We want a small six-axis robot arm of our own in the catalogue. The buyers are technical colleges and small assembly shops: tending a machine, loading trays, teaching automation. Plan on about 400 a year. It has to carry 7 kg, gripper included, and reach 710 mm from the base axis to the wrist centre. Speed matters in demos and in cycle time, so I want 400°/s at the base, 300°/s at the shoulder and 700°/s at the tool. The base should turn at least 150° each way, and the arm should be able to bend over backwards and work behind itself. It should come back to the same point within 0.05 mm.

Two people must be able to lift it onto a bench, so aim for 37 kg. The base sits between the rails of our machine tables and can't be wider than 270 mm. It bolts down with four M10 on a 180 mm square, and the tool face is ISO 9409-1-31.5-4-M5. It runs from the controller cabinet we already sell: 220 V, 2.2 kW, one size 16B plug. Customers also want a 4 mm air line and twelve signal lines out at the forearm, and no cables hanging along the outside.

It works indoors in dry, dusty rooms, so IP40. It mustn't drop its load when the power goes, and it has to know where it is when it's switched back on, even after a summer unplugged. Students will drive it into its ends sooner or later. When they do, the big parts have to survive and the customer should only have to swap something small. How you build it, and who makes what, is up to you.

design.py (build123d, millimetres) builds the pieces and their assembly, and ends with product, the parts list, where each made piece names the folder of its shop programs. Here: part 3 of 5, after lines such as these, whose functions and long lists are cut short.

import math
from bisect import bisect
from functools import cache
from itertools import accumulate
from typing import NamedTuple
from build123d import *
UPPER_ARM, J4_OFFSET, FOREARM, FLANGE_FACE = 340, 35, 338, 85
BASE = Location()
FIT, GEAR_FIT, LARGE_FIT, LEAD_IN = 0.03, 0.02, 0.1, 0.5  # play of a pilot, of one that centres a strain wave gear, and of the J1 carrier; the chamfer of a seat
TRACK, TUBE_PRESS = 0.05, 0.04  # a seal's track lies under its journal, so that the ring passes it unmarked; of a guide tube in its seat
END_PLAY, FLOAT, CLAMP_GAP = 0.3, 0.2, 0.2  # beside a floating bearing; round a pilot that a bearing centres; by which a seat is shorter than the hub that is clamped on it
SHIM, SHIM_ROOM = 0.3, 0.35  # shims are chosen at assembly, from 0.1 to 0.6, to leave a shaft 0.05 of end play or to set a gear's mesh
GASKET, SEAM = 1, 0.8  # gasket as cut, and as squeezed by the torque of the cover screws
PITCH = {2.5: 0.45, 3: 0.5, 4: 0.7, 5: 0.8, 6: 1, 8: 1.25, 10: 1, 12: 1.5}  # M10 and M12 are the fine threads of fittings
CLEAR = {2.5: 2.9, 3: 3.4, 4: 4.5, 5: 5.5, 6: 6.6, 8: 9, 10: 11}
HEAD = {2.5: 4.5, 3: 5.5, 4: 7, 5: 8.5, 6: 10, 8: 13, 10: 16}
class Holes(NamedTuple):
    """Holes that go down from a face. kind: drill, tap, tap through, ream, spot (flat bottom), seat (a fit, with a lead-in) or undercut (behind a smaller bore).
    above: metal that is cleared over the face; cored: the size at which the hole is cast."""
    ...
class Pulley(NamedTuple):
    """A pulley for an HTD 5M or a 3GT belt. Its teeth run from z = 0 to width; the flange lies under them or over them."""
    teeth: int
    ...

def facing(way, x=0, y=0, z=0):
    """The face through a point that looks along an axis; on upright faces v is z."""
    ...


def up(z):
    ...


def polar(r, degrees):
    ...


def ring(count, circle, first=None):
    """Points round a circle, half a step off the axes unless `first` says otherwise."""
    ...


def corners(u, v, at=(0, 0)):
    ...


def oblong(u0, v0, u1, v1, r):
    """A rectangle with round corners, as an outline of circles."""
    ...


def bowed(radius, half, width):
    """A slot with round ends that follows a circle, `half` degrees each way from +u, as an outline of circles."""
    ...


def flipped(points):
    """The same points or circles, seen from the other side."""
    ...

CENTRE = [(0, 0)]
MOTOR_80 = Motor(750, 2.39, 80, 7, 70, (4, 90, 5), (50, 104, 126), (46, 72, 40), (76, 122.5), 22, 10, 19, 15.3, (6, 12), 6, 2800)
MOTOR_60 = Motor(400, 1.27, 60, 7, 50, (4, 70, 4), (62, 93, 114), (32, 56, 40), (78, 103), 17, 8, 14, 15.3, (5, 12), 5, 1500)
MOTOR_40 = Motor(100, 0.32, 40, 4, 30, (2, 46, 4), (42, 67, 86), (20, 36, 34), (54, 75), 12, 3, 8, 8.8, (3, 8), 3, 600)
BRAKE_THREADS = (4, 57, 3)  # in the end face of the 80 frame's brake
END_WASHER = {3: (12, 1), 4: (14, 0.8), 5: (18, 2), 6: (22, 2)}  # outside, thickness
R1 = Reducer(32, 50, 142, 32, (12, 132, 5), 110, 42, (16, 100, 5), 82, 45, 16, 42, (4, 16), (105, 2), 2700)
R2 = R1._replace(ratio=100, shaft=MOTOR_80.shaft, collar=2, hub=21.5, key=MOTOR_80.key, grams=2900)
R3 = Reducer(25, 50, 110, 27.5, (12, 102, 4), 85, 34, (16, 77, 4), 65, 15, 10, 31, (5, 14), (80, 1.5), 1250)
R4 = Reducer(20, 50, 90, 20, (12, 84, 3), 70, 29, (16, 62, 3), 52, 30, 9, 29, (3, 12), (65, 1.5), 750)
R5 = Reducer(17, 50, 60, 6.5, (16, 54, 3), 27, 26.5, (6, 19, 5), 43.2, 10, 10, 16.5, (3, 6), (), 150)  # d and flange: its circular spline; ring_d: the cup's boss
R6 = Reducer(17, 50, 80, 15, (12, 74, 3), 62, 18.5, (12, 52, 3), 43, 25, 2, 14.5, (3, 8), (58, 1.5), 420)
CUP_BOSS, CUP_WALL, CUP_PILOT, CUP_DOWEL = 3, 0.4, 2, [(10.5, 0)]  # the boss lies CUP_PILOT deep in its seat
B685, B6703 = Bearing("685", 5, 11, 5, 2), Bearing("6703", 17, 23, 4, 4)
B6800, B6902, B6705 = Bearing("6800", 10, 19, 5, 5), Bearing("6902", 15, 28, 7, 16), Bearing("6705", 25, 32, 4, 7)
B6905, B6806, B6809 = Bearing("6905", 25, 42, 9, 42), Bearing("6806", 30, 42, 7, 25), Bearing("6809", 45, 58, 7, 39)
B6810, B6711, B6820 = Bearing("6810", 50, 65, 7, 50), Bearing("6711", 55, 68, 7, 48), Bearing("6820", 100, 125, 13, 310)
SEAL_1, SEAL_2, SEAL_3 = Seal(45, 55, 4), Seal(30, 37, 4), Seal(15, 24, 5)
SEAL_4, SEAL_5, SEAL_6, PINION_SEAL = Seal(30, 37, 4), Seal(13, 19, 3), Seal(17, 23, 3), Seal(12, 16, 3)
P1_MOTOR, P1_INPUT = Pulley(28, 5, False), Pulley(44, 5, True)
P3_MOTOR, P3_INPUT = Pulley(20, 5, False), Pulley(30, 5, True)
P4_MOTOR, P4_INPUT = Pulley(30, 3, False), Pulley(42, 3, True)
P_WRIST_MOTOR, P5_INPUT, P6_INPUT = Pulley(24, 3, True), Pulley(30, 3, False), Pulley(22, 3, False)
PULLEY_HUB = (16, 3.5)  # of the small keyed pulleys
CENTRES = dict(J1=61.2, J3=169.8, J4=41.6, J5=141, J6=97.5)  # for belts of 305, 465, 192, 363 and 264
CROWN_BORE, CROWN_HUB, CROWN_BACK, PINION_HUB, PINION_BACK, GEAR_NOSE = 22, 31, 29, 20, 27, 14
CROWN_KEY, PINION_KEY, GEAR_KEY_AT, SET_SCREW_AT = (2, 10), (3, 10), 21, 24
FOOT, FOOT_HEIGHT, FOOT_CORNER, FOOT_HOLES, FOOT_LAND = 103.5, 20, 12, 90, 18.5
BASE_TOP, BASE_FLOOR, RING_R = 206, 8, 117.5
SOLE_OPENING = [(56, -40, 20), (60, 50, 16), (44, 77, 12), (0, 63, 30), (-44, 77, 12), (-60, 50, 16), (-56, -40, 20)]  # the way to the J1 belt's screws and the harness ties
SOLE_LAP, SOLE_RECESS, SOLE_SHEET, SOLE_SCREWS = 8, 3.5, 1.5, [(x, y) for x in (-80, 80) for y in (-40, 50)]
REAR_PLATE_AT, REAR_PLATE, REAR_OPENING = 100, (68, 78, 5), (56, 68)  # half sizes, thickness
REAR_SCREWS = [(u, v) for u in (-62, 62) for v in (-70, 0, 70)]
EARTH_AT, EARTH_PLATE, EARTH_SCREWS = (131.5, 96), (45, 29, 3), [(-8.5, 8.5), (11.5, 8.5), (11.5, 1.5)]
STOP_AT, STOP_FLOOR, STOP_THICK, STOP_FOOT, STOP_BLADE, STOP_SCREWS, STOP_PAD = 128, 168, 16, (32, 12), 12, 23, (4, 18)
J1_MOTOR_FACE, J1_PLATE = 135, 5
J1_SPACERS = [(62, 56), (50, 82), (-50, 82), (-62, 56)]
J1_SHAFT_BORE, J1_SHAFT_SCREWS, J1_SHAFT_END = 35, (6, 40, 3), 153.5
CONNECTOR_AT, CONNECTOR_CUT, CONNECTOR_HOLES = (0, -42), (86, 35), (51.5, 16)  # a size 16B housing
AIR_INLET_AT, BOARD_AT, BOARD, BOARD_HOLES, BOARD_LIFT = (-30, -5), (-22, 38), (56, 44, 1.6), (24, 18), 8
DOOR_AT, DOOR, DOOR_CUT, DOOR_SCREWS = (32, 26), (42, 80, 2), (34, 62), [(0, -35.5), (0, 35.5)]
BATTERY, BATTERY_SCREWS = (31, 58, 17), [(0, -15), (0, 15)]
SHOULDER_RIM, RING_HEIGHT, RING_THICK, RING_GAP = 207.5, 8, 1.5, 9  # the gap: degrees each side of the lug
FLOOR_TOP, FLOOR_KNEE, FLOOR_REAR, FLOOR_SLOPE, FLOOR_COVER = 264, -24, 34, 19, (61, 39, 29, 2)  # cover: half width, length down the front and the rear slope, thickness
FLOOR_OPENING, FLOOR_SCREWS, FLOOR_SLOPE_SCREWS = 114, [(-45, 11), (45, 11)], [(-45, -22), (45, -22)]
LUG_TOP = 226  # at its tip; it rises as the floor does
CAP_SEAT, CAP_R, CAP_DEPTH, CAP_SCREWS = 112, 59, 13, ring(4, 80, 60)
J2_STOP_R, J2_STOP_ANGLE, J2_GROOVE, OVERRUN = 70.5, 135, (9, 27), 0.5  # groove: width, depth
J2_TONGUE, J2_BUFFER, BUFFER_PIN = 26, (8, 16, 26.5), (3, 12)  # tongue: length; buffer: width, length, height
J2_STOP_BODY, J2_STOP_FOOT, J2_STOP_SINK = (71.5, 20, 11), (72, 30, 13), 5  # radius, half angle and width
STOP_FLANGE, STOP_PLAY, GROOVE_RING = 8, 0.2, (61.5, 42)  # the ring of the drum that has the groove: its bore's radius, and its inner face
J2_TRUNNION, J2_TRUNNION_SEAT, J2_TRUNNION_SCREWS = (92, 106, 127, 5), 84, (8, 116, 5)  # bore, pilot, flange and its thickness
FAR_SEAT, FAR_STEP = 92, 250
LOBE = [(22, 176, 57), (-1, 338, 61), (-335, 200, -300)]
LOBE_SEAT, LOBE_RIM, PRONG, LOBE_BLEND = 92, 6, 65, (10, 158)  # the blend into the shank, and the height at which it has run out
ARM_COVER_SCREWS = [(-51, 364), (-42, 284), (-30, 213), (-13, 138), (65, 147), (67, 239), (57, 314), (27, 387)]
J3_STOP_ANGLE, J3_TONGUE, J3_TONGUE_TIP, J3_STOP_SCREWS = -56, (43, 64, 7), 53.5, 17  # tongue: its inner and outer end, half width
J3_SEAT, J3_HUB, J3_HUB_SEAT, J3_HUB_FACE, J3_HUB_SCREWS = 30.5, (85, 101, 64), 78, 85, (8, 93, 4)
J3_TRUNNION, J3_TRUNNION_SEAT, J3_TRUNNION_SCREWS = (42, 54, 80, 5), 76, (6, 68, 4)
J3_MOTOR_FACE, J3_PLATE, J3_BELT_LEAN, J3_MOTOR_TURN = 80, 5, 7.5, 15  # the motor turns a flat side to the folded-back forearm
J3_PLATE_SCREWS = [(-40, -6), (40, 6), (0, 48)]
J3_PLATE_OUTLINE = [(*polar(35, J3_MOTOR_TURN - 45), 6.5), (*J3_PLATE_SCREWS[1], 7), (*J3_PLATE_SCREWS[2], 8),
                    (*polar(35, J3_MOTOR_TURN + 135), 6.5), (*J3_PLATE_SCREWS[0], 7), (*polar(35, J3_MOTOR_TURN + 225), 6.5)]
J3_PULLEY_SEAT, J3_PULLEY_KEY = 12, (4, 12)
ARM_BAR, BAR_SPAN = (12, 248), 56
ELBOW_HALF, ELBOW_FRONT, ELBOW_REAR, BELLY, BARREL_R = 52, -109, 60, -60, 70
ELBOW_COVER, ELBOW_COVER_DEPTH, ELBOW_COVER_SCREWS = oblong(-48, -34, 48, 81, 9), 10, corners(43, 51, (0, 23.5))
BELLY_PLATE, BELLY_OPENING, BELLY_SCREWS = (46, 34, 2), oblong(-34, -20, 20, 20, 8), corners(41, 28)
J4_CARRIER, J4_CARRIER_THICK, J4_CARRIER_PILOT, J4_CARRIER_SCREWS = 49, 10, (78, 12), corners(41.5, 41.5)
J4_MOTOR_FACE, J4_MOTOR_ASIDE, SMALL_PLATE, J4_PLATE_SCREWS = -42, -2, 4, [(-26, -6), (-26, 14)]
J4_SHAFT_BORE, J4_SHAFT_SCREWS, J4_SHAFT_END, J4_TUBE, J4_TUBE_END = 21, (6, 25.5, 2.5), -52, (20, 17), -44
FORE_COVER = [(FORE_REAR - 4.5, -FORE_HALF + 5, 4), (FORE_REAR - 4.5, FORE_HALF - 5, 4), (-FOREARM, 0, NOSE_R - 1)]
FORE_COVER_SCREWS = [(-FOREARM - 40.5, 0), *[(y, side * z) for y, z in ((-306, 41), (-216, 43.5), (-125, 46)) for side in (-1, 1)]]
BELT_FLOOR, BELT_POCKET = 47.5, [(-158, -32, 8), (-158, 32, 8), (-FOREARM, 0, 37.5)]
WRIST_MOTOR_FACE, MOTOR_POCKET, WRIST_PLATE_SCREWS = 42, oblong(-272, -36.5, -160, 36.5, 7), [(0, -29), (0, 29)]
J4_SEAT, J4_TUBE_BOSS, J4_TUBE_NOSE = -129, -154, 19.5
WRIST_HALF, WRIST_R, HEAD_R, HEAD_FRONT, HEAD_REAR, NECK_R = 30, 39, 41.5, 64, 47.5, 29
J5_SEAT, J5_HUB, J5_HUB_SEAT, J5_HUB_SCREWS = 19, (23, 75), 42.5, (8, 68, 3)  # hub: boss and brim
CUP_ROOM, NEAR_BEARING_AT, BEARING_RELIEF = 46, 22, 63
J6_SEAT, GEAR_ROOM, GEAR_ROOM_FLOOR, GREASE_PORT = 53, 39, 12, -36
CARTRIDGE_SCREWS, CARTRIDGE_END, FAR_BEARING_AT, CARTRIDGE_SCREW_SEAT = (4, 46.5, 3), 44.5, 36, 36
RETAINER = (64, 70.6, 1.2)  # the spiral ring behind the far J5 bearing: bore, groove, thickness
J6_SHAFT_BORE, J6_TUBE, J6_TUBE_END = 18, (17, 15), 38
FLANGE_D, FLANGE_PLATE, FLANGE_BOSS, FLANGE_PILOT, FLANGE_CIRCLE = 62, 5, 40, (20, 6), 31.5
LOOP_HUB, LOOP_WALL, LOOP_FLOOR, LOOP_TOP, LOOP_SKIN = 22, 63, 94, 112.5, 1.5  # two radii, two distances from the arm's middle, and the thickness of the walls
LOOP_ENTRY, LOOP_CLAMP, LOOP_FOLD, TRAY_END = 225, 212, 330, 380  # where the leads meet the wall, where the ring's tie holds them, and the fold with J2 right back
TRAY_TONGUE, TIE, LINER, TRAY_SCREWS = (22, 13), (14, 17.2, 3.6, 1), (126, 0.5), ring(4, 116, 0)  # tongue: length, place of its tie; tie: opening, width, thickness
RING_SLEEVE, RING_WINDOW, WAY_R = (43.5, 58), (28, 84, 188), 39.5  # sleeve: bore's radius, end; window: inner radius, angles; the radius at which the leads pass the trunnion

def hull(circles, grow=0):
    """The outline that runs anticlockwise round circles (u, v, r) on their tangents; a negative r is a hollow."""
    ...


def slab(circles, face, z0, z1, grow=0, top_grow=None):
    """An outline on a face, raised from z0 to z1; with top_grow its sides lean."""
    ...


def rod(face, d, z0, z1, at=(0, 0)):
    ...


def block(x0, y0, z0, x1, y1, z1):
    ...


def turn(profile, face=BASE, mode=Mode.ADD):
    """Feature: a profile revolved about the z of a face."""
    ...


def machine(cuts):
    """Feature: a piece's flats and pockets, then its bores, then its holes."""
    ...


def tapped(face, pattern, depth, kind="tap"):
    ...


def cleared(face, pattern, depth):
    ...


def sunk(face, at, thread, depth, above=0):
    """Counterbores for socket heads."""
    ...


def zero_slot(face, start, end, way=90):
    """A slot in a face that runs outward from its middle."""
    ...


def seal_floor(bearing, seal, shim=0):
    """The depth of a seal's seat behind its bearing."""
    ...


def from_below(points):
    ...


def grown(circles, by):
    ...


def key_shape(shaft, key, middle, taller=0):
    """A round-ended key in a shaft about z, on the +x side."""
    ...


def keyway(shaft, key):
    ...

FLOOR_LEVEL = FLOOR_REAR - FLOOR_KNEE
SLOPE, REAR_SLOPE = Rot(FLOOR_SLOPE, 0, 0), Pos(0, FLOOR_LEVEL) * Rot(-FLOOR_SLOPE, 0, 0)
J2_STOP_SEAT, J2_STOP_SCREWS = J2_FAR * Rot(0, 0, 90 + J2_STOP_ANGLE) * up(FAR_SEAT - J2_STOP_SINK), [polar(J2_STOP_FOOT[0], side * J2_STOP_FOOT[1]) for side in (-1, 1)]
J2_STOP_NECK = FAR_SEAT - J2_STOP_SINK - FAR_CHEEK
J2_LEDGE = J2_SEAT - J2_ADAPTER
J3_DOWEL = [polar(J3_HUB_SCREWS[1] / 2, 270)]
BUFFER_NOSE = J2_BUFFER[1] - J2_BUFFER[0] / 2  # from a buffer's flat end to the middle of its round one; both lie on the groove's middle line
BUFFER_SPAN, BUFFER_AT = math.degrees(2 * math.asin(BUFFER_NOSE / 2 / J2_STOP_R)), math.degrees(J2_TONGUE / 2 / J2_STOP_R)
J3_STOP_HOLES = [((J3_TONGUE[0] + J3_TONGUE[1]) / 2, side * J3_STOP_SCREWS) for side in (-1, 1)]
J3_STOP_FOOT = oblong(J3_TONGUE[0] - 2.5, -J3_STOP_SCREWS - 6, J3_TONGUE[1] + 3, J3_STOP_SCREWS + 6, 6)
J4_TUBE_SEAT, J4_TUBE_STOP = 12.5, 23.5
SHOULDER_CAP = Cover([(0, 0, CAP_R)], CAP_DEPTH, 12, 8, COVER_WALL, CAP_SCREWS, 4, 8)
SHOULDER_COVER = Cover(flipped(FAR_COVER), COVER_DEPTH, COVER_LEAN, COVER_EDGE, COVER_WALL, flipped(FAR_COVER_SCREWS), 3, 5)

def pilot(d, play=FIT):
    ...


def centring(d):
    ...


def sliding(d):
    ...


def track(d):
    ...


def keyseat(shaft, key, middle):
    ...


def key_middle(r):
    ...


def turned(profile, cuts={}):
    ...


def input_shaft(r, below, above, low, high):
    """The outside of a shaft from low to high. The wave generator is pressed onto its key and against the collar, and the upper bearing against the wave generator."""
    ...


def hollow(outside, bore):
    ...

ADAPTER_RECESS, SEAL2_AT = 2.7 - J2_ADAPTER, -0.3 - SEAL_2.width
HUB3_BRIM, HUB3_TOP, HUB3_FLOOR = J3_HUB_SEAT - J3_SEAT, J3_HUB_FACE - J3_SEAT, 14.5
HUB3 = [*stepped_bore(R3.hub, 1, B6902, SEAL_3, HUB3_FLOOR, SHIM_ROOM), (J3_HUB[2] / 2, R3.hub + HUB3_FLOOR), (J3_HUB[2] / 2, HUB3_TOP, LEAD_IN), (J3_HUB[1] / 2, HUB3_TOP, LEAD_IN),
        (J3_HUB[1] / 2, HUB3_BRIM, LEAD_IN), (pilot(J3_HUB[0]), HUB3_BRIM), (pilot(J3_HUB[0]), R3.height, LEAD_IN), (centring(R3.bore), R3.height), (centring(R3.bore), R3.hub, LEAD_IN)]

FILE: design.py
HUB3_CUTS = {
    "reducer screw holes": cleared(up(HUB3_TOP), R3.inner, HUB3_TOP - R3.height),
    "screw holes": cleared(up(HUB3_TOP), J3_HUB_SCREWS, HUB3_TOP - HUB3_BRIM),
    "dowel hole": Holes(up(HUB3_TOP), J3_DOWEL, 4.2, HUB3_TOP - HUB3_BRIM)}


def make_j3_hub():
    return turned(HUB3, HUB3_CUTS)

J3_PULLEY_AT = J3_MOTOR_FACE + MOTOR_60.shoulder + P3_MOTOR.flange - J3_SEAT
J3_SHAFT = [(0, -B6902.width), *input_shaft(R3, B6902, B6902, -B6902.width, J3_PULLEY_AT),
            (pilot(J3_PULLEY_SEAT), J3_PULLEY_AT), (pilot(J3_PULLEY_SEAT), J3_PULLEY_AT + MOTOR_60.seat, 0.3), (0, J3_PULLEY_AT + MOTOR_60.seat)]
J3_SHAFT_CUTS = {"keyseat": keyseat(R3.seat, R3.key, key_middle(R3)), "pulley keyseat": keyseat(J3_PULLEY_SEAT, J3_PULLEY_KEY, J3_PULLEY_AT + MOTOR_60.seat / 2),
                 "end thread": Holes(up(J3_PULLEY_AT + MOTOR_60.seat), CENTRE, 5, 11, "tap")}


def make_j3_input_shaft():
    return turned(J3_SHAFT, J3_SHAFT_CUTS)


J4_SHAFT = hollow(input_shaft(R4, B6806, B6806, -seal_floor(B6806, SEAL_4), J4_SHAFT_END - J4_SEAT), J4_SHAFT_BORE)
J4_SHAFT_CUTS = {"keyseat": keyseat(R4.seat, R4.key, key_middle(R4)), "pulley threads": tapped(up(J4_SHAFT_END - J4_SEAT), J4_SHAFT_SCREWS, 6)}


def make_j4_input_shaft():
    return turned(J4_SHAFT, J4_SHAFT_CUTS)


TUBE4_NOSE, TUBE4_END = (J4_TUBE_NOSE + TUBE_PRESS) / 2, J4_TUBE_END - J4_SEAT
J4_GUIDE = [(J4_TUBE[1] / 2, -J4_TUBE_STOP, 0.3), (TUBE4_NOSE, -J4_TUBE_STOP, 0.3), (TUBE4_NOSE, 0.5 - J4_TUBE_SEAT), (J4_TUBE[0] / 2, 0.5 - J4_TUBE_SEAT),
            (J4_TUBE[0] / 2, TUBE4_END, 0.3), (J4_TUBE[1] / 2, TUBE4_END, LEAD_IN)]


def make_j4_guide_tube():
    return turned(J4_GUIDE)


# The wrist turns in a 6711 on each side. The near one sits on this ring, which the J5 hub clamps with the circular spline.
SPLINE5, NEAR_RING = R5.height - R5.flange, NEAR_BEARING_AT - J5_SEAT
RING5_STEP = NEAR_RING + B6711.width
RING5 = [(CUP_ROOM / 2, NEAR_RING, 0.3), (sliding(B6711.bore), NEAR_RING, LEAD_IN), (sliding(B6711.bore), RING5_STEP), (B6711.land / 2 - 0.1, RING5_STEP), (B6711.land / 2 - 0.1, RING5_STEP + 0.5),
         (centring(R5.d), RING5_STEP + 1.5), (centring(R5.d), SPLINE5, 0.3), (CUP_ROOM / 2, SPLINE5, 0.3)]
RING5_CUTS = {"threads": tapped(up(SPLINE5), R5.outer, 6.4)}


def make_j5_bearing_ring():
    return turned(RING5, RING5_CUTS)


HUB5_BRIM, HUB5_TOP, HUB5_WEB = J5_HUB_SEAT - J5_SEAT, BELT_FLOOR - J5_SEAT, R5.hub + B6800.width
HUB5 = [(B6800.seat / 2, R5.hub, 0.3), (B6800.seat / 2, HUB5_WEB), (8, HUB5_WEB), (8, HUB5_WEB + 1), (SEAL_5.outside / 2, HUB5_WEB + 1), (SEAL_5.outside / 2, HUB5_TOP, LEAD_IN),
        (J5_HUB[1] / 2, HUB5_TOP, LEAD_IN), (J5_HUB[1] / 2, HUB5_BRIM, 0.3), (R5.d / 2, HUB5_BRIM, 0.3), (R5.d / 2, R5.height), (J5_HUB[0] / 2, R5.height), (J5_HUB[0] / 2, R5.hub, 0.3)]
HUB5_CUTS = {
    "reducer screw holes": cleared(up(HUB5_TOP), R5.outer, HUB5_TOP - R5.height),
    "screw holes": Holes(up(HUB5_TOP), ring(*J5_HUB_SCREWS[:2], 0), CLEAR[3], HUB5_TOP - HUB5_BRIM)}


def make_j5_hub():
    return turned(HUB5, HUB5_CUTS)


# On the J5 input shaft and the pinion shaft, the end screw clamps pulley, sleeves, inner rings and gear against a collar.
WRIST_PULLEY_AT, WRIST_SHAFT, WRIST_END_THREAD = WRIST_MOTOR_FACE + MOTOR_40.shoulder, sliding(B6800.bore), 4


def pulley_end(z):
    """The end of a 10 mm shaft that takes a wrist pulley, and its cuts."""
    end = z + MOTOR_40.seat
    return ([(WRIST_SHAFT, end, 0.3), (0, end)],
            {"pulley keyseat": keyseat(B6800.bore, MOTOR_40.key, z + MOTOR_40.seat / 2), "end thread": Holes(up(end), CENTRE, WRIST_END_THREAD, 8.2, "tap")})


J5_SHAFT = [(0, -B685.width), (sliding(B685.bore), -B685.width, 0.3), (sliding(B685.bore), SHIM_ROOM), (3.4, SHIM_ROOM), (3.4, R5.collar - 1.5), (6.5, R5.collar - 1.5), (6.5, R5.collar),
            (WRIST_SHAFT, R5.collar), *pulley_end(WRIST_PULLEY_AT - J5_SEAT)[0]]
J5_SHAFT_CUTS = {"keyseat": keyseat(R5.shaft, R5.key, key_middle(R5)), **pulley_end(WRIST_PULLEY_AT - J5_SEAT)[1]}


def make_j5_input_shaft():
    return turned(J5_SHAFT, J5_SHAFT_CUTS)


PINION_SHAFT = [(0, GEAR_NOSE - 1.5), (6.5, GEAR_NOSE - 1.5, 0.3), (6.5, GEAR_NOSE), (WRIST_SHAFT, GEAR_NOSE), *pulley_end(WRIST_PULLEY_AT)[0]]
PINION_SHAFT_CUTS = {"keyseat": keyseat(B6800.bore, PINION_KEY, GEAR_KEY_AT), **pulley_end(WRIST_PULLEY_AT)[1]}


def make_j6_pinion_shaft():
    return turned(PINION_SHAFT, PINION_SHAFT_CUTS)


# The pinion's lip seal lies between its two bearings, and runs on their spacer. A shim on the spacer sets their end play
CARTRIDGE_FLANGE, PINION_SEAL_AT = (B6711.land / 2 - 0.1, FAR_BEARING_AT - SHIM), CARTRIDGE_END - seal_floor(B6800, PINION_SEAL)
CARTRIDGE = [(B6800.seat / 2, PINION_BACK, LEAD_IN), (pilot(GEAR_ROOM), PINION_BACK, LEAD_IN), (pilot(GEAR_ROOM), WRIST_HALF), (CARTRIDGE_FLANGE[0], WRIST_HALF, LEAD_IN), CARTRIDGE_FLANGE,
             (sliding(B6711.bore), CARTRIDGE_FLANGE[1]), (sliding(B6711.bore), CARTRIDGE_END, LEAD_IN), (B6800.seat / 2, CARTRIDGE_END, LEAD_IN),
             (B6800.seat / 2, CARTRIDGE_END - B6800.width), (PINION_SEAL.outside / 2, CARTRIDGE_END - B6800.width, 0.3), (PINION_SEAL.outside / 2, PINION_SEAL_AT), (7, PINION_SEAL_AT),
             (7, PINION_BACK + B6800.width + 1), (8, PINION_BACK + B6800.width), (B6800.seat / 2, PINION_BACK + B6800.width)]
CARTRIDGE_CUTS = {"counterbores": sunk(up(CARTRIDGE_END), ring(*CARTRIDGE_SCREWS[:2]), 3, CARTRIDGE_END - CARTRIDGE_SCREW_SEAT),
                  "screw holes": cleared(up(CARTRIDGE_END), CARTRIDGE_SCREWS, CARTRIDGE_END - WRIST_HALF)}


def make_j6_cartridge():
    return turned(CARTRIDGE, CARTRIDGE_CUTS)


CROWN_SHOULDER = CROWN_BACK + SHIM - J6_SEAT
J6_SHAFT = hollow([(sliding(CROWN_BORE), GEAR_NOSE - J6_SEAT, 0.3), (sliding(CROWN_BORE), CROWN_SHOULDER), *input_shaft(R6, B6905, B6705, CROWN_SHOULDER, R6.height)], J6_SHAFT_BORE)
J6_SHAFT_CUTS = {"keyseat": keyseat(R6.seat, R6.key, key_middle(R6)), "gear keyseat": keyseat(CROWN_BORE, CROWN_KEY, GEAR_KEY_AT - J6_SEAT)}


def make_j6_input_shaft():
    return turned(J6_SHAFT, J6_SHAFT_CUTS)


FLANGE_TOP = FLANGE_FACE - J6_SEAT
PILOT_FLOOR = FLANGE_TOP - FLANGE_PILOT[1]
TUBE6, TUBE6_TOP = sliding(J6_TUBE[0]), PILOT_FLOOR - 1
J6_GUIDE = [(J6_TUBE[1] / 2, -J6_SEAT - J6_TUBE_END, 0.2), (TUBE6, -J6_SEAT - J6_TUBE_END, 0.3), (TUBE6, TUBE6_TOP, 0.3), (J6_TUBE[1] / 2, TUBE6_TOP, 0.2)]


def make_j6_guide_tube():
    return turned(J6_GUIDE)


TUBE6_SEAT, FLANGE_FLOOR = TUBE6 - TUBE_PRESS / 2, R6.height + SHIM_ROOM
FLANGE = [(B6705.slide / 2, R6.hub, LEAD_IN), (centring(R6.bore), R6.hub, LEAD_IN), (centring(R6.bore), R6.height), (FLANGE_D / 2, R6.height, 0.3), (FLANGE_D / 2, R6.height + FLANGE_PLATE, LEAD_IN),
          (FLANGE_BOSS / 2, R6.height + FLANGE_PLATE), (FLANGE_BOSS / 2, FLANGE_TOP, LEAD_IN), (FLANGE_PILOT[0] / 2, FLANGE_TOP, LEAD_IN), (FLANGE_PILOT[0] / 2, PILOT_FLOOR),
          (J6_TUBE[1] / 2, PILOT_FLOOR), (J6_TUBE[1] / 2, TUBE6_TOP), (TUBE6_SEAT, TUBE6_TOP), (TUBE6_SEAT, FLANGE_FLOOR + 0.3, 0.3), (14, FLANGE_FLOOR + 0.3), (14.7, FLANGE_FLOOR), (B6705.slide / 2, FLANGE_FLOOR)]
FLANGE_CUTS = {
    "zero slot": zero_slot(up(R6.height + FLANGE_PLATE), FLANGE_D / 2 - 2, FLANGE_D / 2 + 3),
    "screw holes": cleared(up(R6.height + FLANGE_PLATE), R6.inner, FLANGE_PLATE),
    "tool threads": Holes(up(FLANGE_TOP), ring(4, FLANGE_CIRCLE), 5, 8, "tap"),
    "pin hole": Holes(up(FLANGE_TOP), [polar(FLANGE_CIRCLE / 2, 270)], 5, 5, "ream")}


def make_tool_flange():
    return turned(FLANGE, FLANGE_CUTS)


# ================================================================ the J4 carrier, milled from plate; z = 0 is the elbow's front
CARRIER4_TOP, CARRIER4_RECESS, CARRIER4_RELIEF, CARRIER4_SINK = J4_CARRIER_THICK + J4_CARRIER_PILOT[1], R4.height + J4_SEAT - ELBOW_FRONT, 4.5, 5.3
CARRIER4_OUTLINE = oblong(-J4_CARRIER, -J4_CARRIER, J4_CARRIER, J4_CARRIER, 7.5)
CARRIER4_CUTS = {
    "shaft hole": Holes(facing("-Z"), CENTRE, B6806.bore + 3, CARRIER4_TOP + 0.5, "spot"),
    "screw head recess": Holes(facing("-Z"), CENTRE, R4.d + 2, CARRIER4_RELIEF, "spot", cored=31),
    "reducer seat": Holes(facing("-Z", z=CARRIER4_RELIEF), CENTRE, R4.ring_d, CARRIER4_RECESS - CARRIER4_RELIEF, "seat", cored=31),
    "seal seat": Holes(facing("-Z", z=CARRIER4_RECESS), CENTRE, SEAL_4.outside, seal_floor(B6806, SEAL_4, SHIM_ROOM), "seat", cored=31),
    "bearing seat": Holes(facing("-Z", z=CARRIER4_RECESS), CENTRE, B6806.slide, B6806.width + SHIM_ROOM, "seat", cored=35),
    "reducer screw holes": cleared(facing("-Z", z=CARRIER4_RECESS), R4.inner, CARRIER4_TOP - CARRIER4_RECESS),
    "counterbores": sunk(facing("-Z"), J4_CARRIER_SCREWS, 5, CARRIER4_SINK),
    "screw holes": Holes(facing("-Z"), J4_CARRIER_SCREWS, CLEAR[5], J4_CARRIER_THICK)}


def make_j4_carrier():
    with BuildPart() as p:
        add(slab(CARRIER4_OUTLINE, BASE, 0, J4_CARRIER_THICK))
        turn([(0, 0), (pilot(J4_CARRIER_PILOT[0]), 0), (pilot(J4_CARRIER_PILOT[0]), CARRIER4_TOP, LEAD_IN), (0, CARRIER4_TOP)])
        machine(CARRIER4_CUTS)
    return p.part


# ================================================================ the stop blocks of J2 and J3, milled; z = 0 is the top of the flange
class Stepped(NamedTuple):
    """Outlines that stand on each other: the name, outline and top of each."""
    bottom: float
    steps: list
    cuts: dict


def stepped(s):
    with BuildPart() as p:
        add([slab(outline, BASE, s.bottom, top) for _, outline, top in s.steps])
        machine(s.cuts)
    return p.part


# A buffer lies along y, with its flat end at y = 0.
BUFFER_SEATS = [Rot(0, 0, side * (BUFFER_AT + BUFFER_SPAN / 2)) * Pos(polar(J2_STOP_R, BUFFER_SPAN / 2)[0], -side * BUFFER_NOSE / 2) * Rot(0, 0, 90 - 90 * side) for side in (-1, 1)]
BUFFER_HOLE, BUFFER_EDGE = (0, 5), J2_BUFFER[0] / 2 - 0.5
BUFFER = Stepped(0, [("outline", [(BUFFER_EDGE, 0.5, 0.5), (0, BUFFER_NOSE, J2_BUFFER[0] / 2), (-BUFFER_EDGE, 0.5, 0.5)], J2_BUFFER[2])],
                 {"pin hole": Holes(facing("-Z"), from_below([BUFFER_HOLE]), BUFFER_PIN[0] - 0.1, BUFFER_PIN[1] / 2 + 0.5)})
TONGUE_ENDS = [[(*tuple((seat * Pos(u, -0.5)).position)[:2], 0.5) for u in (BUFFER_EDGE, -BUFFER_EDGE)] for seat in BUFFER_SEATS]
TONGUE = [*TONGUE_ENDS[0], (0, 0, J2_STOP_R + J2_BUFFER[0] / 2 - 0.1), *TONGUE_ENDS[1], (0, 0, J2_BUFFER[0] / 2 - J2_STOP_R + 0.1)]
J2_STOP = Stepped(-STOP_FLANGE, [("flange", bowed(*J2_STOP_FOOT), 0), ("body", bowed(*J2_STOP_BODY), J2_STOP_NECK), ("tongue", TONGUE, J2_STOP_NECK + J2_BUFFER[2])],
                  {"screw holes": Holes(facing("-Z", z=-STOP_FLANGE), J2_STOP_SCREWS, CLEAR[6], STOP_FLANGE),
                   "pin holes": Holes(up(J2_STOP_NECK), [tuple((seat * Pos(*BUFFER_HOLE)).position)[:2] for seat in BUFFER_SEATS], BUFFER_PIN[0], BUFFER_PIN[1] / 2 + 0.6, "ream")})
J3_STOP = Stepped(-STOP_FLANGE, [("flange", J3_STOP_FOOT, 0), ("tongue", oblong(J3_TONGUE[0], -J3_TONGUE[2], *J3_TONGUE[1:], 1.5), J3_TRUNNION_SEAT - J3_TONGUE_TIP)],
                  {"screw holes": Holes(facing("-Z", z=-STOP_FLANGE), J3_STOP_HOLES, CLEAR[6], STOP_FLANGE)})


def make_j2_stop():
    return stepped(J2_STOP)


def make_j2_stop_buffer():
    return stepped(BUFFER)


def make_j3_stop():
    return stepped(J3_STOP)


# ================================================================ the guides of the J2 loop, sintered from nylon; z is the distance from the arm's middle
BRAKE_END, TRUNNION_TOP, HEAD_SINK = MOTOR_80.ends[1] - J2_LEDGE, J2_TRUNNION_SEAT + J2_TRUNNION[3], 2
RING_SCREWS = [polar(BRAKE_THREADS[1] / 2, 90 + angle) for angle in (45, 225, 315)]
# Each tie goes round the leads and a post; these are at the foot of the posts' outer faces.
RING_TIE, TRAY_TIE = Rot(0, 0, 90 + LOOP_CLAMP) * Pos(LOOP_HUB + TIE[0] - 0.1, 0, LOOP_FLOOR), Rot(0, 0, 90 + LOOP_ENTRY) * Pos(LOOP_WALL + LOOP_SKIN, -TRAY_TONGUE[1], LOOP_FLOOR)


def sector(r0, r1, z0, z1, start, end):
    """A part of a ring between two angles about J2."""
    return Solid.revolve(Face(Wire.make_polygon([(r0, 0, z0), (r1, 0, z0), (r1, 0, z1), (r0, 0, z1)])), end - start, Axis.Z).rotate(Axis.Z, 90 + start)


def tie_way(place):
    """Feature: the way of a cable tie under the leads, and over and under its post."""
    wide, high, half, thick = TIE[0], TIE[1], TIE[2] / 2 + 0.5, TIE[3] + 0.8
    add((block(-wide - thick, -half, -thick, thick, half, high + thick) - block(-wide + 0.2, -9, 0, 0, 9, high)).moved(place), mode=Mode.SUBTRACT)


def make_j2_cable_ring():
    """Screwed to the motor's brake, and centred on it. Its sleeve keeps the leads off the trunnion."""
    brake, (sleeve, end), bore = MOTOR_80.rounds[1] / 2 + 0.3, RING_SLEEVE, LOOP_HUB - LOOP_SKIN
    with BuildPart() as p:
        turn([(bore, BRAKE_END, LEAD_IN), (brake, BRAKE_END), (brake, BRAKE_END - 5, LEAD_IN), (brake + LOOP_SKIN, BRAKE_END - 5), (brake + LOOP_SKIN, BRAKE_END), (sleeve, BRAKE_END), (sleeve, end),
              (sleeve + LOOP_SKIN, end, LEAD_IN), (sleeve + LOOP_SKIN, LOOP_FLOOR, LEAD_IN), (LOOP_HUB, LOOP_FLOOR), (LOOP_HUB, LOOP_TOP, LEAD_IN), (bore, LOOP_TOP)])
        add(block(-LOOP_SKIN, -6, 0, 0, 6, LOOP_TOP - LOOP_FLOOR).moved(RING_TIE))
        add(sector(RING_WINDOW[0], sleeve, BRAKE_END - 6, LOOP_TOP, *RING_WINDOW[1:]), mode=Mode.SUBTRACT)
        add(block(-RING_WINDOW[0] - 2, -7, BRAKE_END, 0, 7, LOOP_TOP), mode=Mode.SUBTRACT)  # passes the encoder's plug
        tie_way(RING_TIE)
        machine({"counterbores": Holes(up(LOOP_FLOOR), RING_SCREWS, 6.5, HEAD_SINK, "spot"), "screw holes": Holes(up(LOOP_FLOOR), RING_SCREWS, CLEAR[3], LOOP_FLOOR - BRAKE_END)})
    return p.part


def make_j2_cable_tray():
    """It stands on the trunnion's flange, on four feet that the flange's recess centres."""
    bore, outside, under = J2_TRUNNION[0] / 2, LOOP_WALL + LOOP_SKIN, FAR_SEAT + 0.3
    with BuildPart() as p:
        turn([(bore, under), (outside, under), (outside, LOOP_FLOOR), (bore, LOOP_FLOOR, LEAD_IN)])
        add(sector(LOOP_WALL, outside, LOOP_FLOOR, LOOP_TOP, LOOP_ENTRY, TRAY_END))
        add([part.rotate(Axis.Z, 90 + LOOP_ENTRY) for part in (block(bore + 1, -TRAY_TONGUE[0], under, outside, 0, LOOP_FLOOR), block(LOOP_WALL, -TRAY_TONGUE[0], LOOP_FLOOR, outside, 0, LOOP_TOP))])
        add([rod(BASE, 11.4, TRUNNION_TOP, under, at) for at in TRAY_SCREWS])
        tie_way(TRAY_TIE)
        machine({"counterbores": Holes(up(LOOP_FLOOR), TRAY_SCREWS, 6.5, HEAD_SINK + 0.5, "spot"), "screw holes": Holes(up(LOOP_FLOOR), TRAY_SCREWS, CLEAR[3], LOOP_FLOOR - TRUNNION_TOP)})
    return p.part


# ================================================================ pulleys
class Wheel(NamedTuple):
    pulley: Pulley
    bore: list  # the corners of the bore, from the top face down
    key: tuple = ()  # shaft, key
    cuts: dict = {}
    hub: float = 0  # its length under teeth and flange

    @property
    def ends(self):
        p = self.pulley
        return (-self.hub, p.width + p.flange) if p.flange_over else (-p.flange - self.hub, p.width)

    @property
    def profile(self):
        """The turned blank, with a little stock on the teeth."""
        p, (low, high) = self.pulley, self.ends
        r, flange, body = p.outside / 2 + 0.2, p.flange_d / 2, low + self.hub
        hub = [(PULLEY_HUB[0] / 2, low, 0.3), (PULLEY_HUB[0] / 2, body)] if self.hub else []
        return [*hub, *([(r, body), (r, p.width), (flange, p.width), (flange, high)] if p.flange_over else [(flange, body), (flange, 0), (r, 0), (r, high)]), *self.bore]


WASHER_SINK = 3


def keyed_wheel(p, shaft, key, end_thread=0):
    """A pulley for a keyed shaft; the small ones have a hub, and their end screw lies sunk."""
    hub = PULLEY_HUB[1] if end_thread else 0
    low, high = Wheel(p, [], hub=hub).ends
    recess = end_thread and END_WASHER[end_thread][0] / 2 + 0.3
    top = [(recess, high), (recess, high - WASHER_SINK), (shaft / 2, high - WASHER_SINK)] if end_thread else [(shaft / 2, high, 0.3)]
    return Wheel(p, [*top, (shaft / 2, low, 0.3)], (shaft, key), hub=hub)


J1_PULLEY_AT = J1_MOTOR_FACE + MOTOR_80.shoulder + P1_MOTOR.flange
WEB1, WEB4, BORE1, BORE4 = (3.2, J1_SHAFT_END - J1_PULLEY_AT), 3.5, track(R1.shaft) + FIT / 2, track(R4.shaft) + FIT / 2
J1_MOTOR_WHEEL, J3_MOTOR_WHEEL = keyed_wheel(P1_MOTOR, MOTOR_80.shaft, MOTOR_80.key), keyed_wheel(P3_MOTOR, MOTOR_60.shaft, MOTOR_60.key)
J4_MOTOR_WHEEL, WRIST_MOTOR_WHEEL = (keyed_wheel(p, MOTOR_40.shaft, MOTOR_40.key, MOTOR_40.end_thread) for p in (P4_MOTOR, P_WRIST_MOTOR))
J5_WHEEL, J6_WHEEL = (keyed_wheel(p, B6800.bore, MOTOR_40.key, WRIST_END_THREAD) for p in (P5_INPUT, P6_INPUT))
J3_WHEEL = keyed_wheel(P3_INPUT, J3_PULLEY_SEAT, J3_PULLEY_KEY)
J1_WHEEL = Wheel(P1_INPUT, [(BORE1, P1_INPUT.width + P1_INPUT.flange, LEAD_IN), (BORE1, WEB1[1]), (J1_SHAFT_BORE / 2 - 0.3, WEB1[1]),
                            (J1_SHAFT_BORE / 2 - 0.3, WEB1[0]), (24, WEB1[0]), (24, 0)], cuts={"screw holes": cleared(facing("-Z", z=WEB1[0]), J1_SHAFT_SCREWS, WEB1[1] - WEB1[0])})
J4_WHEEL = Wheel(P4_INPUT, [(BORE4, P4_INPUT.width + P4_INPUT.flange, LEAD_IN), (BORE4, WEB4), (J4_SHAFT_BORE / 2, WEB4), (J4_SHAFT_BORE / 2, 0)],
                 cuts={"screw holes": cleared(facing("-Z"), J4_SHAFT_SCREWS, WEB4)})


def toothed(p):
    """A pulley's outline of circles: for each groove a rounded tip, the bottom and the next tip, with flared flanks between them."""
    depth, bottom, tip, flare = p.groove
    centre, flank = Vector(p.outside / 2 - depth + bottom, 0), Vector(polar(1, flare))
    foot = centre + Vector(polar(bottom + tip, flare + 90))
    corner = foot + flank * (math.sqrt(foot.dot(flank) ** 2 + (p.outside / 2 - tip) ** 2 - foot.length ** 2) - foot.dot(flank))
    half = math.degrees(math.atan2(corner.Y, corner.X))
    return [(*polar(reach, 360 * k / p.teeth + side * half), r) for k in range(p.teeth) for side, reach, r in ((-1, corner.length, tip), (0, centre.X, -bottom), (1, corner.length, tip))]


def wheel(w):
    p = w.pulley
    with BuildPart() as part:
        turn(w.profile)
        with BuildSketch():
            Circle(p.outside / 2 + 1)
            add(Face(hull(toothed(p))), mode=Mode.SUBTRACT)
        extrude(amount=p.width, mode=Mode.SUBTRACT)
        if w.key:
            add(keyway(*w.key), mode=Mode.SUBTRACT)
        machine(w.cuts)
    return part.part


def make_j1_motor_pulley():
    return wheel(J1_MOTOR_WHEEL)


def make_j1_input_pulley():
    return wheel(J1_WHEEL)


def make_j3_motor_pulley():
    return wheel(J3_MOTOR_WHEEL)


def make_j3_input_pulley():
    return wheel(J3_WHEEL)


def make_j4_motor_pulley():
    return wheel(J4_MOTOR_WHEEL)


def make_wrist_motor_pulley():
    return wheel(WRIST_MOTOR_WHEEL)


def make_j4_input_pulley():
    return wheel(J4_WHEEL)


def make_j5_input_pulley():
    return wheel(J5_WHEEL)


def make_j6_input_pulley():
    return wheel(J6_WHEEL)


# ================================================================ pieces cut from sheet: the underside is z = 0
class Plate(NamedTuple):
    outline: list
    thick: float
    windows: list  # outlines that the laser cuts
    cuts: dict = {}  # holes that are drilled


def round_holes(points, d):
    return [[(*at, d / 2)] for at in points]


def slots(points, thread, way):
    """Slots that let a motor move 1.5 each way to tension its belt."""
    return [[(u + side * 1.5 * way[0], v + side * 1.5 * way[1], CLEAR[thread] / 2) for side in (-1, 1)] for u, v in points]


def motor_plate(m, outline, thick, screws, thread, way=(0, 1), turned_by=0):
    return Plate(outline, thick, [[(0, 0, m.pilot / 2 + 0.2)], *slots(screws, thread, way)],
                 {"motor threads": Holes(up(thick), ring(4, m.holes[1], 45 + turned_by), m.holes[2], thick, "tap through")})


J1_PLATE_SCREWS = [(x, y - CENTRES["J1"]) for x, y in J1_SPACERS]
J1_MOTOR_PLATE = motor_plate(MOTOR_80, [(33, -33, 8), (*J1_PLATE_SCREWS[0], 10), (*J1_PLATE_SCREWS[1], 10), (30, 32, 8), (-30, 32, 8), (*J1_PLATE_SCREWS[2], 10), (*J1_PLATE_SCREWS[3], 10), (-33, -33, 8)],
                             J1_PLATE, J1_PLATE_SCREWS, 6)
J3_MOTOR_PLATE = motor_plate(MOTOR_60, J3_PLATE_OUTLINE, J3_PLATE, J3_PLATE_SCREWS, 4, turned_by=J3_MOTOR_TURN)
J4_MOTOR_PLATE = motor_plate(MOTOR_40, oblong(-32.5, -21, 21, 22, 4), SMALL_PLATE, J4_PLATE_SCREWS, 4)
WRIST_MOTOR_PLATE = motor_plate(MOTOR_40, oblong(-21, -35.5, 21, 35.5, 6), SMALL_PLATE, WRIST_PLATE_SCREWS, 4, (1, 0))
CONNECTOR_SCREWS, BOARD_POSTS = corners(*CONNECTOR_HOLES, CONNECTOR_AT), corners(*BOARD_HOLES, BOARD_AT)


def centred(at, width, height, r):
    return oblong(at[0] - width / 2, at[1] - height / 2, at[0] + width / 2, at[1] + height / 2, r)


BACK_PLATE = Plate(centred((0, 0), 2 * REAR_PLATE[0], 2 * REAR_PLATE[1], 5), REAR_PLATE[2],
                   [centred(CONNECTOR_AT, *CONNECTOR_CUT, 2), centred(DOOR_AT, *DOOR_CUT, 2), *round_holes(REAR_SCREWS, CLEAR[4])],
                   {name: Holes(up(REAR_PLATE[2]), at, d, REAR_PLATE[2], "tap through") for name, at, d in (
                       ("connector threads", CONNECTOR_SCREWS, 4), ("standoff threads", BOARD_POSTS, 3), ("air inlet thread", [AIR_INLET_AT], 10),
                       ("door threads", [(DOOR_AT[0] + u, DOOR_AT[1] + v) for u, v in DOOR_SCREWS], 3))})
BATTERY_DOOR = Plate(centred((0, 0), *DOOR[:2], 4), DOOR[2], round_holes(DOOR_SCREWS + BATTERY_SCREWS, CLEAR[3]))
EARTHING_PLATE = Plate(centred((0, 0), *EARTH_PLATE[:2], 2), EARTH_PLATE[2], round_holes(EARTH_SCREWS, CLEAR[3]))
BELLY_COVER = Plate(centred((0, 0), 2 * BELLY_PLATE[0], 2 * BELLY_PLATE[1], 5), BELLY_PLATE[2], round_holes(BELLY_SCREWS, CLEAR[3]))
TIE_BAR = Plate(centred((0, 0), BAR_SPAN + 10, 10, 3), 1.5, round_holes([(-BAR_SPAN / 2, 0), (BAR_SPAN / 2, 0)], CLEAR[3]))

SOLE_COVER = Plate(grown(SOLE_OPENING, SOLE_LAP), SOLE_SHEET, round_holes(SOLE_SCREWS, CLEAR[3]))
STOP_HALF = [(STOP_FOOT[0] - 2, 2, 2), (STOP_FOOT[0] - 2, STOP_FOOT[1] - 2, 2), (STOP_BLADE / 2 + 4, STOP_FOOT[1] + 4, -4), (STOP_BLADE / 2 - 2, LUG_TOP - STOP_FLOOR, 2)]
STOP_BLOCK = Plate(STOP_HALF + flipped(STOP_HALF), STOP_THICK, [],
                   {"screw holes": Holes(facing("+Y", y=STOP_FOOT[1], z=STOP_THICK / 2), [(-STOP_SCREWS, 0), (STOP_SCREWS, 0)], CLEAR[8], STOP_FOOT[1])})


def plate(p):
    with BuildPart() as part:
        with BuildSketch():
            add(Face(hull(p.outline)))
            add([Face(hull(window)) for window in p.windows], mode=Mode.SUBTRACT)
        extrude(amount=p.thick)
        machine(p.cuts)
    return part.part


def make_j1_motor_plate():
    return plate(J1_MOTOR_PLATE)


def make_j3_motor_plate():
    return plate(J3_MOTOR_PLATE)


def make_j4_motor_plate():
    return plate(J4_MOTOR_PLATE)


def make_wrist_motor_plate():
    return plate(WRIST_MOTOR_PLATE)


def make_rear_plate():
    return plate(BACK_PLATE)


def make_battery_door():
    return plate(BATTERY_DOOR)


def make_earth_plate():
    return plate(EARTHING_PLATE)


def make_belly_plate():
    return plate(BELLY_COVER)


def make_cable_tie_bar():
    return plate(TIE_BAR)


def make_sole_cover():
    return plate(SOLE_COVER)


def make_j1_stop():
    return plate(STOP_BLOCK)


def gasket(outline, width, screws, thread):
    """A band inside a cover's outline, with an eye at each screw."""
    with BuildPart() as p:
        with BuildSketch():
            add(Face(hull(outline)))
            add(Face(hull(outline, -width)), mode=Mode.SUBTRACT)
            with Locations(*screws):
                Circle(CLEAR[thread] / 2 + 3.3)
                Circle(CLEAR[thread] / 2, mode=Mode.SUBTRACT)
            add(Face(hull(outline, -0.2)), mode=Mode.INTERSECT)
        extrude(amount=GASKET)
    return p.part

def make_cap_gasket():
    return gasket(SHOULDER_CAP.outline, 16, CAP_SCREWS, 4)


def make_shoulder_gasket():
    return gasket(SHOULDER_COVER.outline, 6, SHOULDER_COVER.screws, 3)


def make_arm_gasket():
    return gasket(LOBE, LOBE_RIM, ARM_COVER_SCREWS, 3)


def make_elbow_gasket():
    return gasket(ELBOW_COVER, 5, ELBOW_COVER_SCREWS, 3)


def make_forearm_gasket():
    return gasket(FORE_COVER, 6, FORE_COVER_SCREWS, 3)


def make_rear_gasket():
    return gasket(BACK_PLATE.outline, 11, REAR_SCREWS, 4)


FLOOR_CORNERS, FLOOR_BEND = (38, 28), 2


def floor_outline(stretch=0):
    """The floor cover in the flat; each bend takes `stretch` more."""
    (half, front, rear, _), (r, s) = FLOOR_COVER, FLOOR_CORNERS
    side = [(half - r, r - front - stretch, r), (half - s, FLOOR_LEVEL + rear + stretch - s, s)]
    return side + flipped(side)


def make_floor_cover():
    """Bent down at y = 0 and at y = FLOOR_LEVEL, where it lies on the knees of the shoulder's floor."""
    thick, back = FLOOR_COVER[3], FLOOR_BEND * math.tan(math.radians(FLOOR_SLOPE / 2))
    flat = slab(floor_outline(), BASE, 0, thick)
    with BuildPart() as p:
        add(flat & block(-99, back, -1, 99, FLOOR_LEVEL - back, 9))
        for end, way in zip(p.faces().filter_by(Plane.XZ).sort_by(Axis.Y), (1, -1)):
            add(Solid.revolve(end, FLOOR_SLOPE, Axis((0, end.center().Y, -FLOOR_BEND), (way, 0, 0))))
        add([SLOPE * (flat & block(-99, -99, -1, 99, -back, 9)), REAR_SLOPE * Pos(0, -FLOOR_LEVEL) * (flat & block(-99, FLOOR_LEVEL + back, -1, 99, 99, 9))])
        machine({"rear": Holes(REAR_SLOPE * up(thick), FLOOR_SCREWS, CLEAR[3], thick), "front": Holes(SLOPE * up(thick), FLOOR_SLOPE_SCREWS, CLEAR[3], thick)})
    return p.part


RING_INSIDE = RING_R - RING_THICK + 0.1


def make_ring():
    """The strip that covers the J1 seam, open at the stop lug; its tick faces the base's at zero."""
    with BuildPart() as p:
        with BuildSketch(Plane.XZ.rotated((0, 0, RING_GAP - 90))):
            with Locations((RING_INSIDE, 0)):
                Rectangle(RING_THICK, RING_HEIGHT - 0.2, align=Align.MIN)
        revolve(revolution_arc=360 - 2 * RING_GAP)
        add(block(RING_INSIDE + RING_THICK - 0.3, -0.3, 0, RING_R + 2, 0.3, RING_HEIGHT), mode=Mode.SUBTRACT)
    return p.part


def make_battery_board():
    with BuildPart() as p:
        with BuildSketch():
            Rectangle(*BOARD[:2])
            with Locations(*corners(*BOARD_HOLES)):
                Circle(1.6, mode=Mode.SUBTRACT)
        extrude(amount=BOARD[2])
    return p.part


# ================================================================ bought parts
class Bought(NamedTuple):
    shape: Part
    entry: dict


def thread(male, d, start, end):
    return {"male": male, "d": d, "pitch": PITCH[d], "from": list(start), "to": list(end)}


def threads_of(holes):
    return [thread(False, holes.d, (holes.face * Pos(*at)).position, (holes.face * Pos(*at, -holes.depth)).position) for at in holes.at]


def socket(across_flats, top, depth):
    with BuildSketch(Plane.XY.offset(top)) as hexagon:
        RegularPolygon(across_flats / 2, 6, major_radius=False)
    extrude(hexagon.sketch, amount=-depth, mode=Mode.SUBTRACT)


@cache
def cap_screw(d, length, finish="blackened steel"):
    with BuildPart() as p:
        turn([(0, -length), (d / 2, -length, min(0.12 * d, 0.6)), (d / 2, 0), (HEAD[d] / 2, 0), (HEAD[d] / 2, d, 0.09 * d), (0, d)])
        socket({2.5: 2, 3: 2.5, 4: 3, 5: 4, 6: 5, 8: 6, 10: 8}[d], d, 0.55 * d)
    return Bought(p.part, {"bought": f"ISO4762 M{d}x{length}", "finish": finish})


def bright_screw(d, length):
    return cap_screw(d, length, "stainless steel")


@cache
def button_screw(d, length, finish="stainless steel"):
    with BuildPart() as p:
        turn([(0, -length), (d / 2, -length, 0.12 * d), (d / 2, 0), (0.95 * d, 0), (0.95 * d, 0.08 * d), (0.86 * d, 0.22 * d), (0.39 * d, 0.55 * d), (0, 0.55 * d)])
        socket({3: 2, 4: 2.5, 5: 3, 6: 4}[d] - 0.1, 0.55 * d, 0.35 * d)
    return Bought(p.part, {"bought": f"ISO7380 M{d}x{length}", "finish": finish})


def strong_button_screw(d, length):
    """Class 10.9."""
    return button_screw(d, length, "blackened steel")


@cache
def set_screw(d, length):
    with BuildPart() as p:
        turn([(0, -length), (d / 2, -length, 0.12 * d), (d / 2, 0), (0, 0)])
        socket(d / 2, 0, 0.52 * d)
    return Bought(p.part, {"bought": f"ISO4026 M{d}x{length}"})


def tube_shape(bore, outside, length):
    return turned([(bore / 2, 0), (outside / 2, 0), (outside / 2, length), (bore / 2, length)])


WASHER = {4: (4.3, 9, 0.8), 6: (6.4, 12, 1.6), 10: (10.5, 20, 2)}


def anchor_bolt():
    """Its thread lies in the user's table, and is drawn only down to the table's face"""
    with BuildPart() as p:
        add(cap_screw(10, 35).shape)
        split(bisect_by=Plane.XY.offset(-FOOT_LAND - WASHER[10][2]))
    return Bought(p.part, {"bought": "socket head anchor bolt of the table, 10 x 35", "material": "stainless steel 304", "finish": "stainless steel"})


@cache
def washer(d):
    return Bought(tube_shape(*WASHER[d]), {"bought": f"ISO7089 M{d}"})


@cache
def end_washer(d):
    return sleeve("large washer", CLEAR[d], *END_WASHER[d], "steel", "zinc steel")


def sleeve(name, bore, outside, length, material, finish):
    return Bought(tube_shape(bore, outside, length), {"bought": f"{name} {bore:g} x {outside:g} x {length:g}", "material": material, "finish": finish})


def shim(bore, outside, thick=SHIM):
    return sleeve("shim ring", bore, outside, thick, "spring steel", "steel")


def pad(thick, wide, long, hard=False):
    name, material, finish = ("cast nylon", "PA6", "white plastic") if hard else ("polyurethane", "TPU", "black rubber")
    return Bought(Box(wide, long, thick, align=(Align.CENTER, Align.CENTER, Align.MIN)), {"bought": f"{name} buffer pad {wide:g} x {long:g} x {thick:g}", "material": material, "finish": finish})


def cable_tie():
    """Drawn tight round its post and the leads, and cut off at its head."""
    wide, high, half, thick = TIE[0], TIE[1], TIE[2] / 2, TIE[3]
    with BuildPart() as p:
        add([block(-wide - thick, -half, -thick, thick, half, high + thick), block(0, -3, high / 2 - 3, 4.5, 3, high / 2 + 3)])
        add(block(-wide, -9, 0, 0, 9, high), mode=Mode.SUBTRACT)
    return Bought(p.part, {"bought": f"cable tie {TIE[2]} x 100", "material": "PA6", "finish": "black plastic", "flexible": True})


def liner():
    return Bought(turned([(0, 0), (LINER[0] / 2, 0), (LINER[0] / 2, LINER[1]), (0, LINER[1])]), {"bought": f"self-adhesive polyester slide film, disc {LINER[0]} x {LINER[1]}", "material": "PET", "finish": "white plastic"})


def edge_bush():
    bore, seat = J4_TUBE[1] / 2 - 0.8, J4_TUBE[1] / 2 + 0.04
    shape = turned([(bore, -6, 0.2), (seat, -6, 0.3), (seat, 0), (J4_TUBE[0] / 2, 0), (J4_TUBE[0] / 2, 1.5, 0.3), (bore, 1.5, 1)])
    return Bought(shape, {"bought": f"push-in cable bushing for a hole of {J4_TUBE[1]}", "material": "PA6", "finish": "black plastic"})


def retainer():
    bore, outside, thick = RETAINER
    return Bought(tube_shape(bore, outside, thick), {"bought": f"internal spiral retaining ring for a bore of {B6711.outside}", "material": "spring steel", "finish": "blackened steel", "flexible": True})


@cache
def dowel(d, length):
    return Bought(turned([(0, 0), (d / 2, 0, 0.1 * d), (d / 2, length, 0.1 * d), (0, length)]), {"bought": f"ISO2338 {d}x{length}"})


@cache
def key(shaft, size):
    """Drawn where it lies in a shaft about z, with its middle at z = 0."""
    return Bought(key_shape(shaft, size, 0), {"bought": f"round-ended parallel key {size[0]}x{size[0]}x{size[1]}", "material": "steel C45", "finish": "steel"})


@cache
def bearing_ring(b, outer):
    """One ring of a sealed ball bearing; the balls are drawn as a rib of the inner ring, and the seals not at all"""
    listed, seals = b.name in ("685", "6800", "6902"), "2RS" if b.bore > R1.shaft else "2RZ"  # those on the fast shafts don't touch
    balls = lambda r: [] if listed else [(r, b.width / 2 - 0.7), (r + 0.7, b.width / 2), (r, b.width / 2 + 0.7)]
    shape = (turned([(b.land / 2 + 0.1, 0), (b.outside / 2, 0, 0.3), (b.outside / 2, b.width, 0.3), (b.land / 2 + 0.1, b.width), *balls(b.land / 2 + 0.1)[::-1]]) if outer
             else turned([(b.bore / 2, 0, 0.3), (b.land / 2, 0), *balls(b.land / 2), (b.land / 2, b.width), (b.bore / 2, b.width, 0.3)]))
    return Bought(shape, {"bought": f"BEARING {b.name}"} if listed else
                  {"bought": f"ball bearing {b.name} {seals} {b.bore}x{b.outside}x{b.width}", "material": "bearing steel 100Cr6", "finish": "steel", "grams": round(b.grams * (0.65 if outer else 0.35))})


@cache
def lip_seal(s):
    r, o, w = s.bore / 2 - TRACK, s.outside / 2, s.width
    rim = min(1, (s.outside - s.bore) / 6)
    shape = turned([(r + 0.5, 0), (o, 0, 0.3), (o, w), (o - rim, w), (o - rim, 1), (r + 1.2 * rim, 1), (r + 1.2 * rim, w - 0.5), (r, w - 0.5), (r, w - 1.2), (r + 0.5, w - 1.8)])
    return Bought(shape, {"bought": f"low-friction FKM radial shaft lip seal {s.bore}x{s.outside}x{s.width}", "material": "rubber FKM", "finish": "black rubber"})


@cache
def o_ring(bore, cord):
    with BuildPart() as p:
        Torus((bore + cord) / 2, cord / 2)
    return Bought(p.part, {"bought": f"ORING {bore}x{cord:g}"})


def reducer_entry(r, share):
    kind = "as a cup set" if r is R5 else "with crossed roller bearing and Oldham coupling" if r is R2 else "with crossed roller bearing"
    return {"bought": f"strain wave reducer size {r.size} ratio {r.ratio}:1 {kind}, {r.d} x {r.height}", "material": "alloy steel 42CrMo4", "finish": "steel", "grams": round(r.grams * share)}


def reducer_sizes(r):
    """The diaphragm's thickness, the top of the teeth, and the V of the crossed roller race."""
    diaphragm = 2 * r.o_ring[1] if r.d < 100 else 3
    middle, v = (diaphragm + r.flange) / 2, r.d / 80
    race = lambda radius: [(radius, middle - v), (radius - v, middle), (radius, middle + v)]
    return diaphragm, r.height - 4.5, race


def flexspline(r):
    """The flexspline with the outer race of the output bearing."""
    diaphragm, teeth, race = reducer_sizes(r)
    bore, cord = r.o_ring
    groove, inside = (bore / 2 - 0.2 * cord, bore / 2 + 1.2 * cord), r.ring_d / 2 + 0.05
    profile = [(r.bore / 2 - 1, 0), (groove[0], 0), (groove[0], 0.8 * cord), (groove[1], 0.8 * cord), (groove[1], 0), (centring(r.d), 0, 0.3), (centring(r.d), r.flange, 0.3), (inside, r.flange),
               *race(inside)[::-1], (inside, diaphragm), (r.bore / 2 - 0.2, diaphragm), (r.bore / 2 - 0.2, teeth), (r.bore / 2 - 1, teeth)]
    return Bought(turned(profile, {"holes": cleared(up(r.flange), r.outer, r.flange)}), reducer_entry(r, 0.42))


def circular_spline(r):
    """The circular spline with the inner race of the output bearing."""
    diaphragm, teeth, race = reducer_sizes(r)
    holes = tapped(up(r.height), r.inner, round(2.8 * r.inner[2]))
    profile = [(r.bore / 2, diaphragm + 0.3), (centring(r.ring_d), diaphragm + 0.3), *race(centring(r.ring_d)), (centring(r.ring_d), r.height, 0.3), (r.bore / 2, r.height, 0.3)]
    return Bought(turned(profile, {"holes": holes}), reducer_entry(r, 0.44) | {"threads": threads_of(holes)})


def cam(r):
    """The corners of a wave generator's cam with its bearing, from below."""
    teeth, rim = reducer_sizes(r)[1], r.bore / 2 - 1.1
    return (rim, teeth - round(0.17 * r.bore)), (rim, teeth)


def wave_generator(r, bearing):
    """The top of its hub bears on the inner ring of this bearing."""
    (low, high), hub, land = cam(r), r.seat / 2 + 4, bearing.land / 2 + 0.05
    neck = [(hub, high[1]), (hub, r.hub - 0.5)] if high[1] < r.hub - 0.5 else []
    with BuildPart() as p:
        turn([(r.seat / 2, r.collar, 0.3), (hub, r.collar), (hub, low[1]), low, high, *neck, (land, r.hub - 0.5), (land, r.hub), (r.seat / 2, r.hub)])
        add(keyway(r.seat, r.key), mode=Mode.SUBTRACT)
    return Bought(p.part, reducer_entry(r, 0.14))


def j2_wave_generator():
    """Its hub is shut at the end, and is the lip seal's track: the motor's key never passes the lip."""
    r, (low, high), hub, end = R2, cam(R2), SEAL_2.bore / 2, R2.collar + MOTOR_80.seat + CLAMP_GAP
    with BuildPart() as p:
        turn([(MOTOR_80.journal / 2 + 0.3, SEAL2_AT, 0.3), (hub, SEAL2_AT, 1), (hub, low[1]), low, high, (10, high[1]), (10, r.hub), (CLEAR[6] / 2, r.hub), (CLEAR[6] / 2, end),
              (r.shaft / 2, end), (r.shaft / 2, r.collar, 0.3), (MOTOR_80.journal / 2 + 0.3, r.collar)])
        add(keyway(r.shaft, r.key) & rod(BASE, r.d, SEAL2_AT - 1, end), mode=Mode.SUBTRACT)
    return Bought(p.part, reducer_entry(r, 0.14))


def cup_flexspline():
    r, outside = R5, R5.bore / 2 - 0.1
    profile = [(5, 0, 0.3), (centring(r.ring_d), 0, 0.2), (centring(r.ring_d), CUP_BOSS - CUP_WALL), (outside, CUP_BOSS - CUP_WALL), (outside, r.height - 0.3), (outside - 0.6, r.height - 0.3), (outside - 0.6, CUP_BOSS), (5, CUP_BOSS)]
    return Bought(turned(profile, {"holes": cleared(up(CUP_BOSS), r.inner, CUP_BOSS), "dowel": Holes(up(CUP_BOSS), CUP_DOWEL, 3.02, CUP_BOSS)}), reducer_entry(r, 0.15))


def cup_circular_spline():
    r = R5
    profile = [(r.bore / 2, SPLINE5), (centring(r.d), SPLINE5, 0.3), (centring(r.d), r.height, 0.3), (r.bore / 2, r.height)]
    return Bought(turned(profile, {"holes": cleared(up(r.height), r.outer, r.flange)}), reducer_entry(r, 0.4))
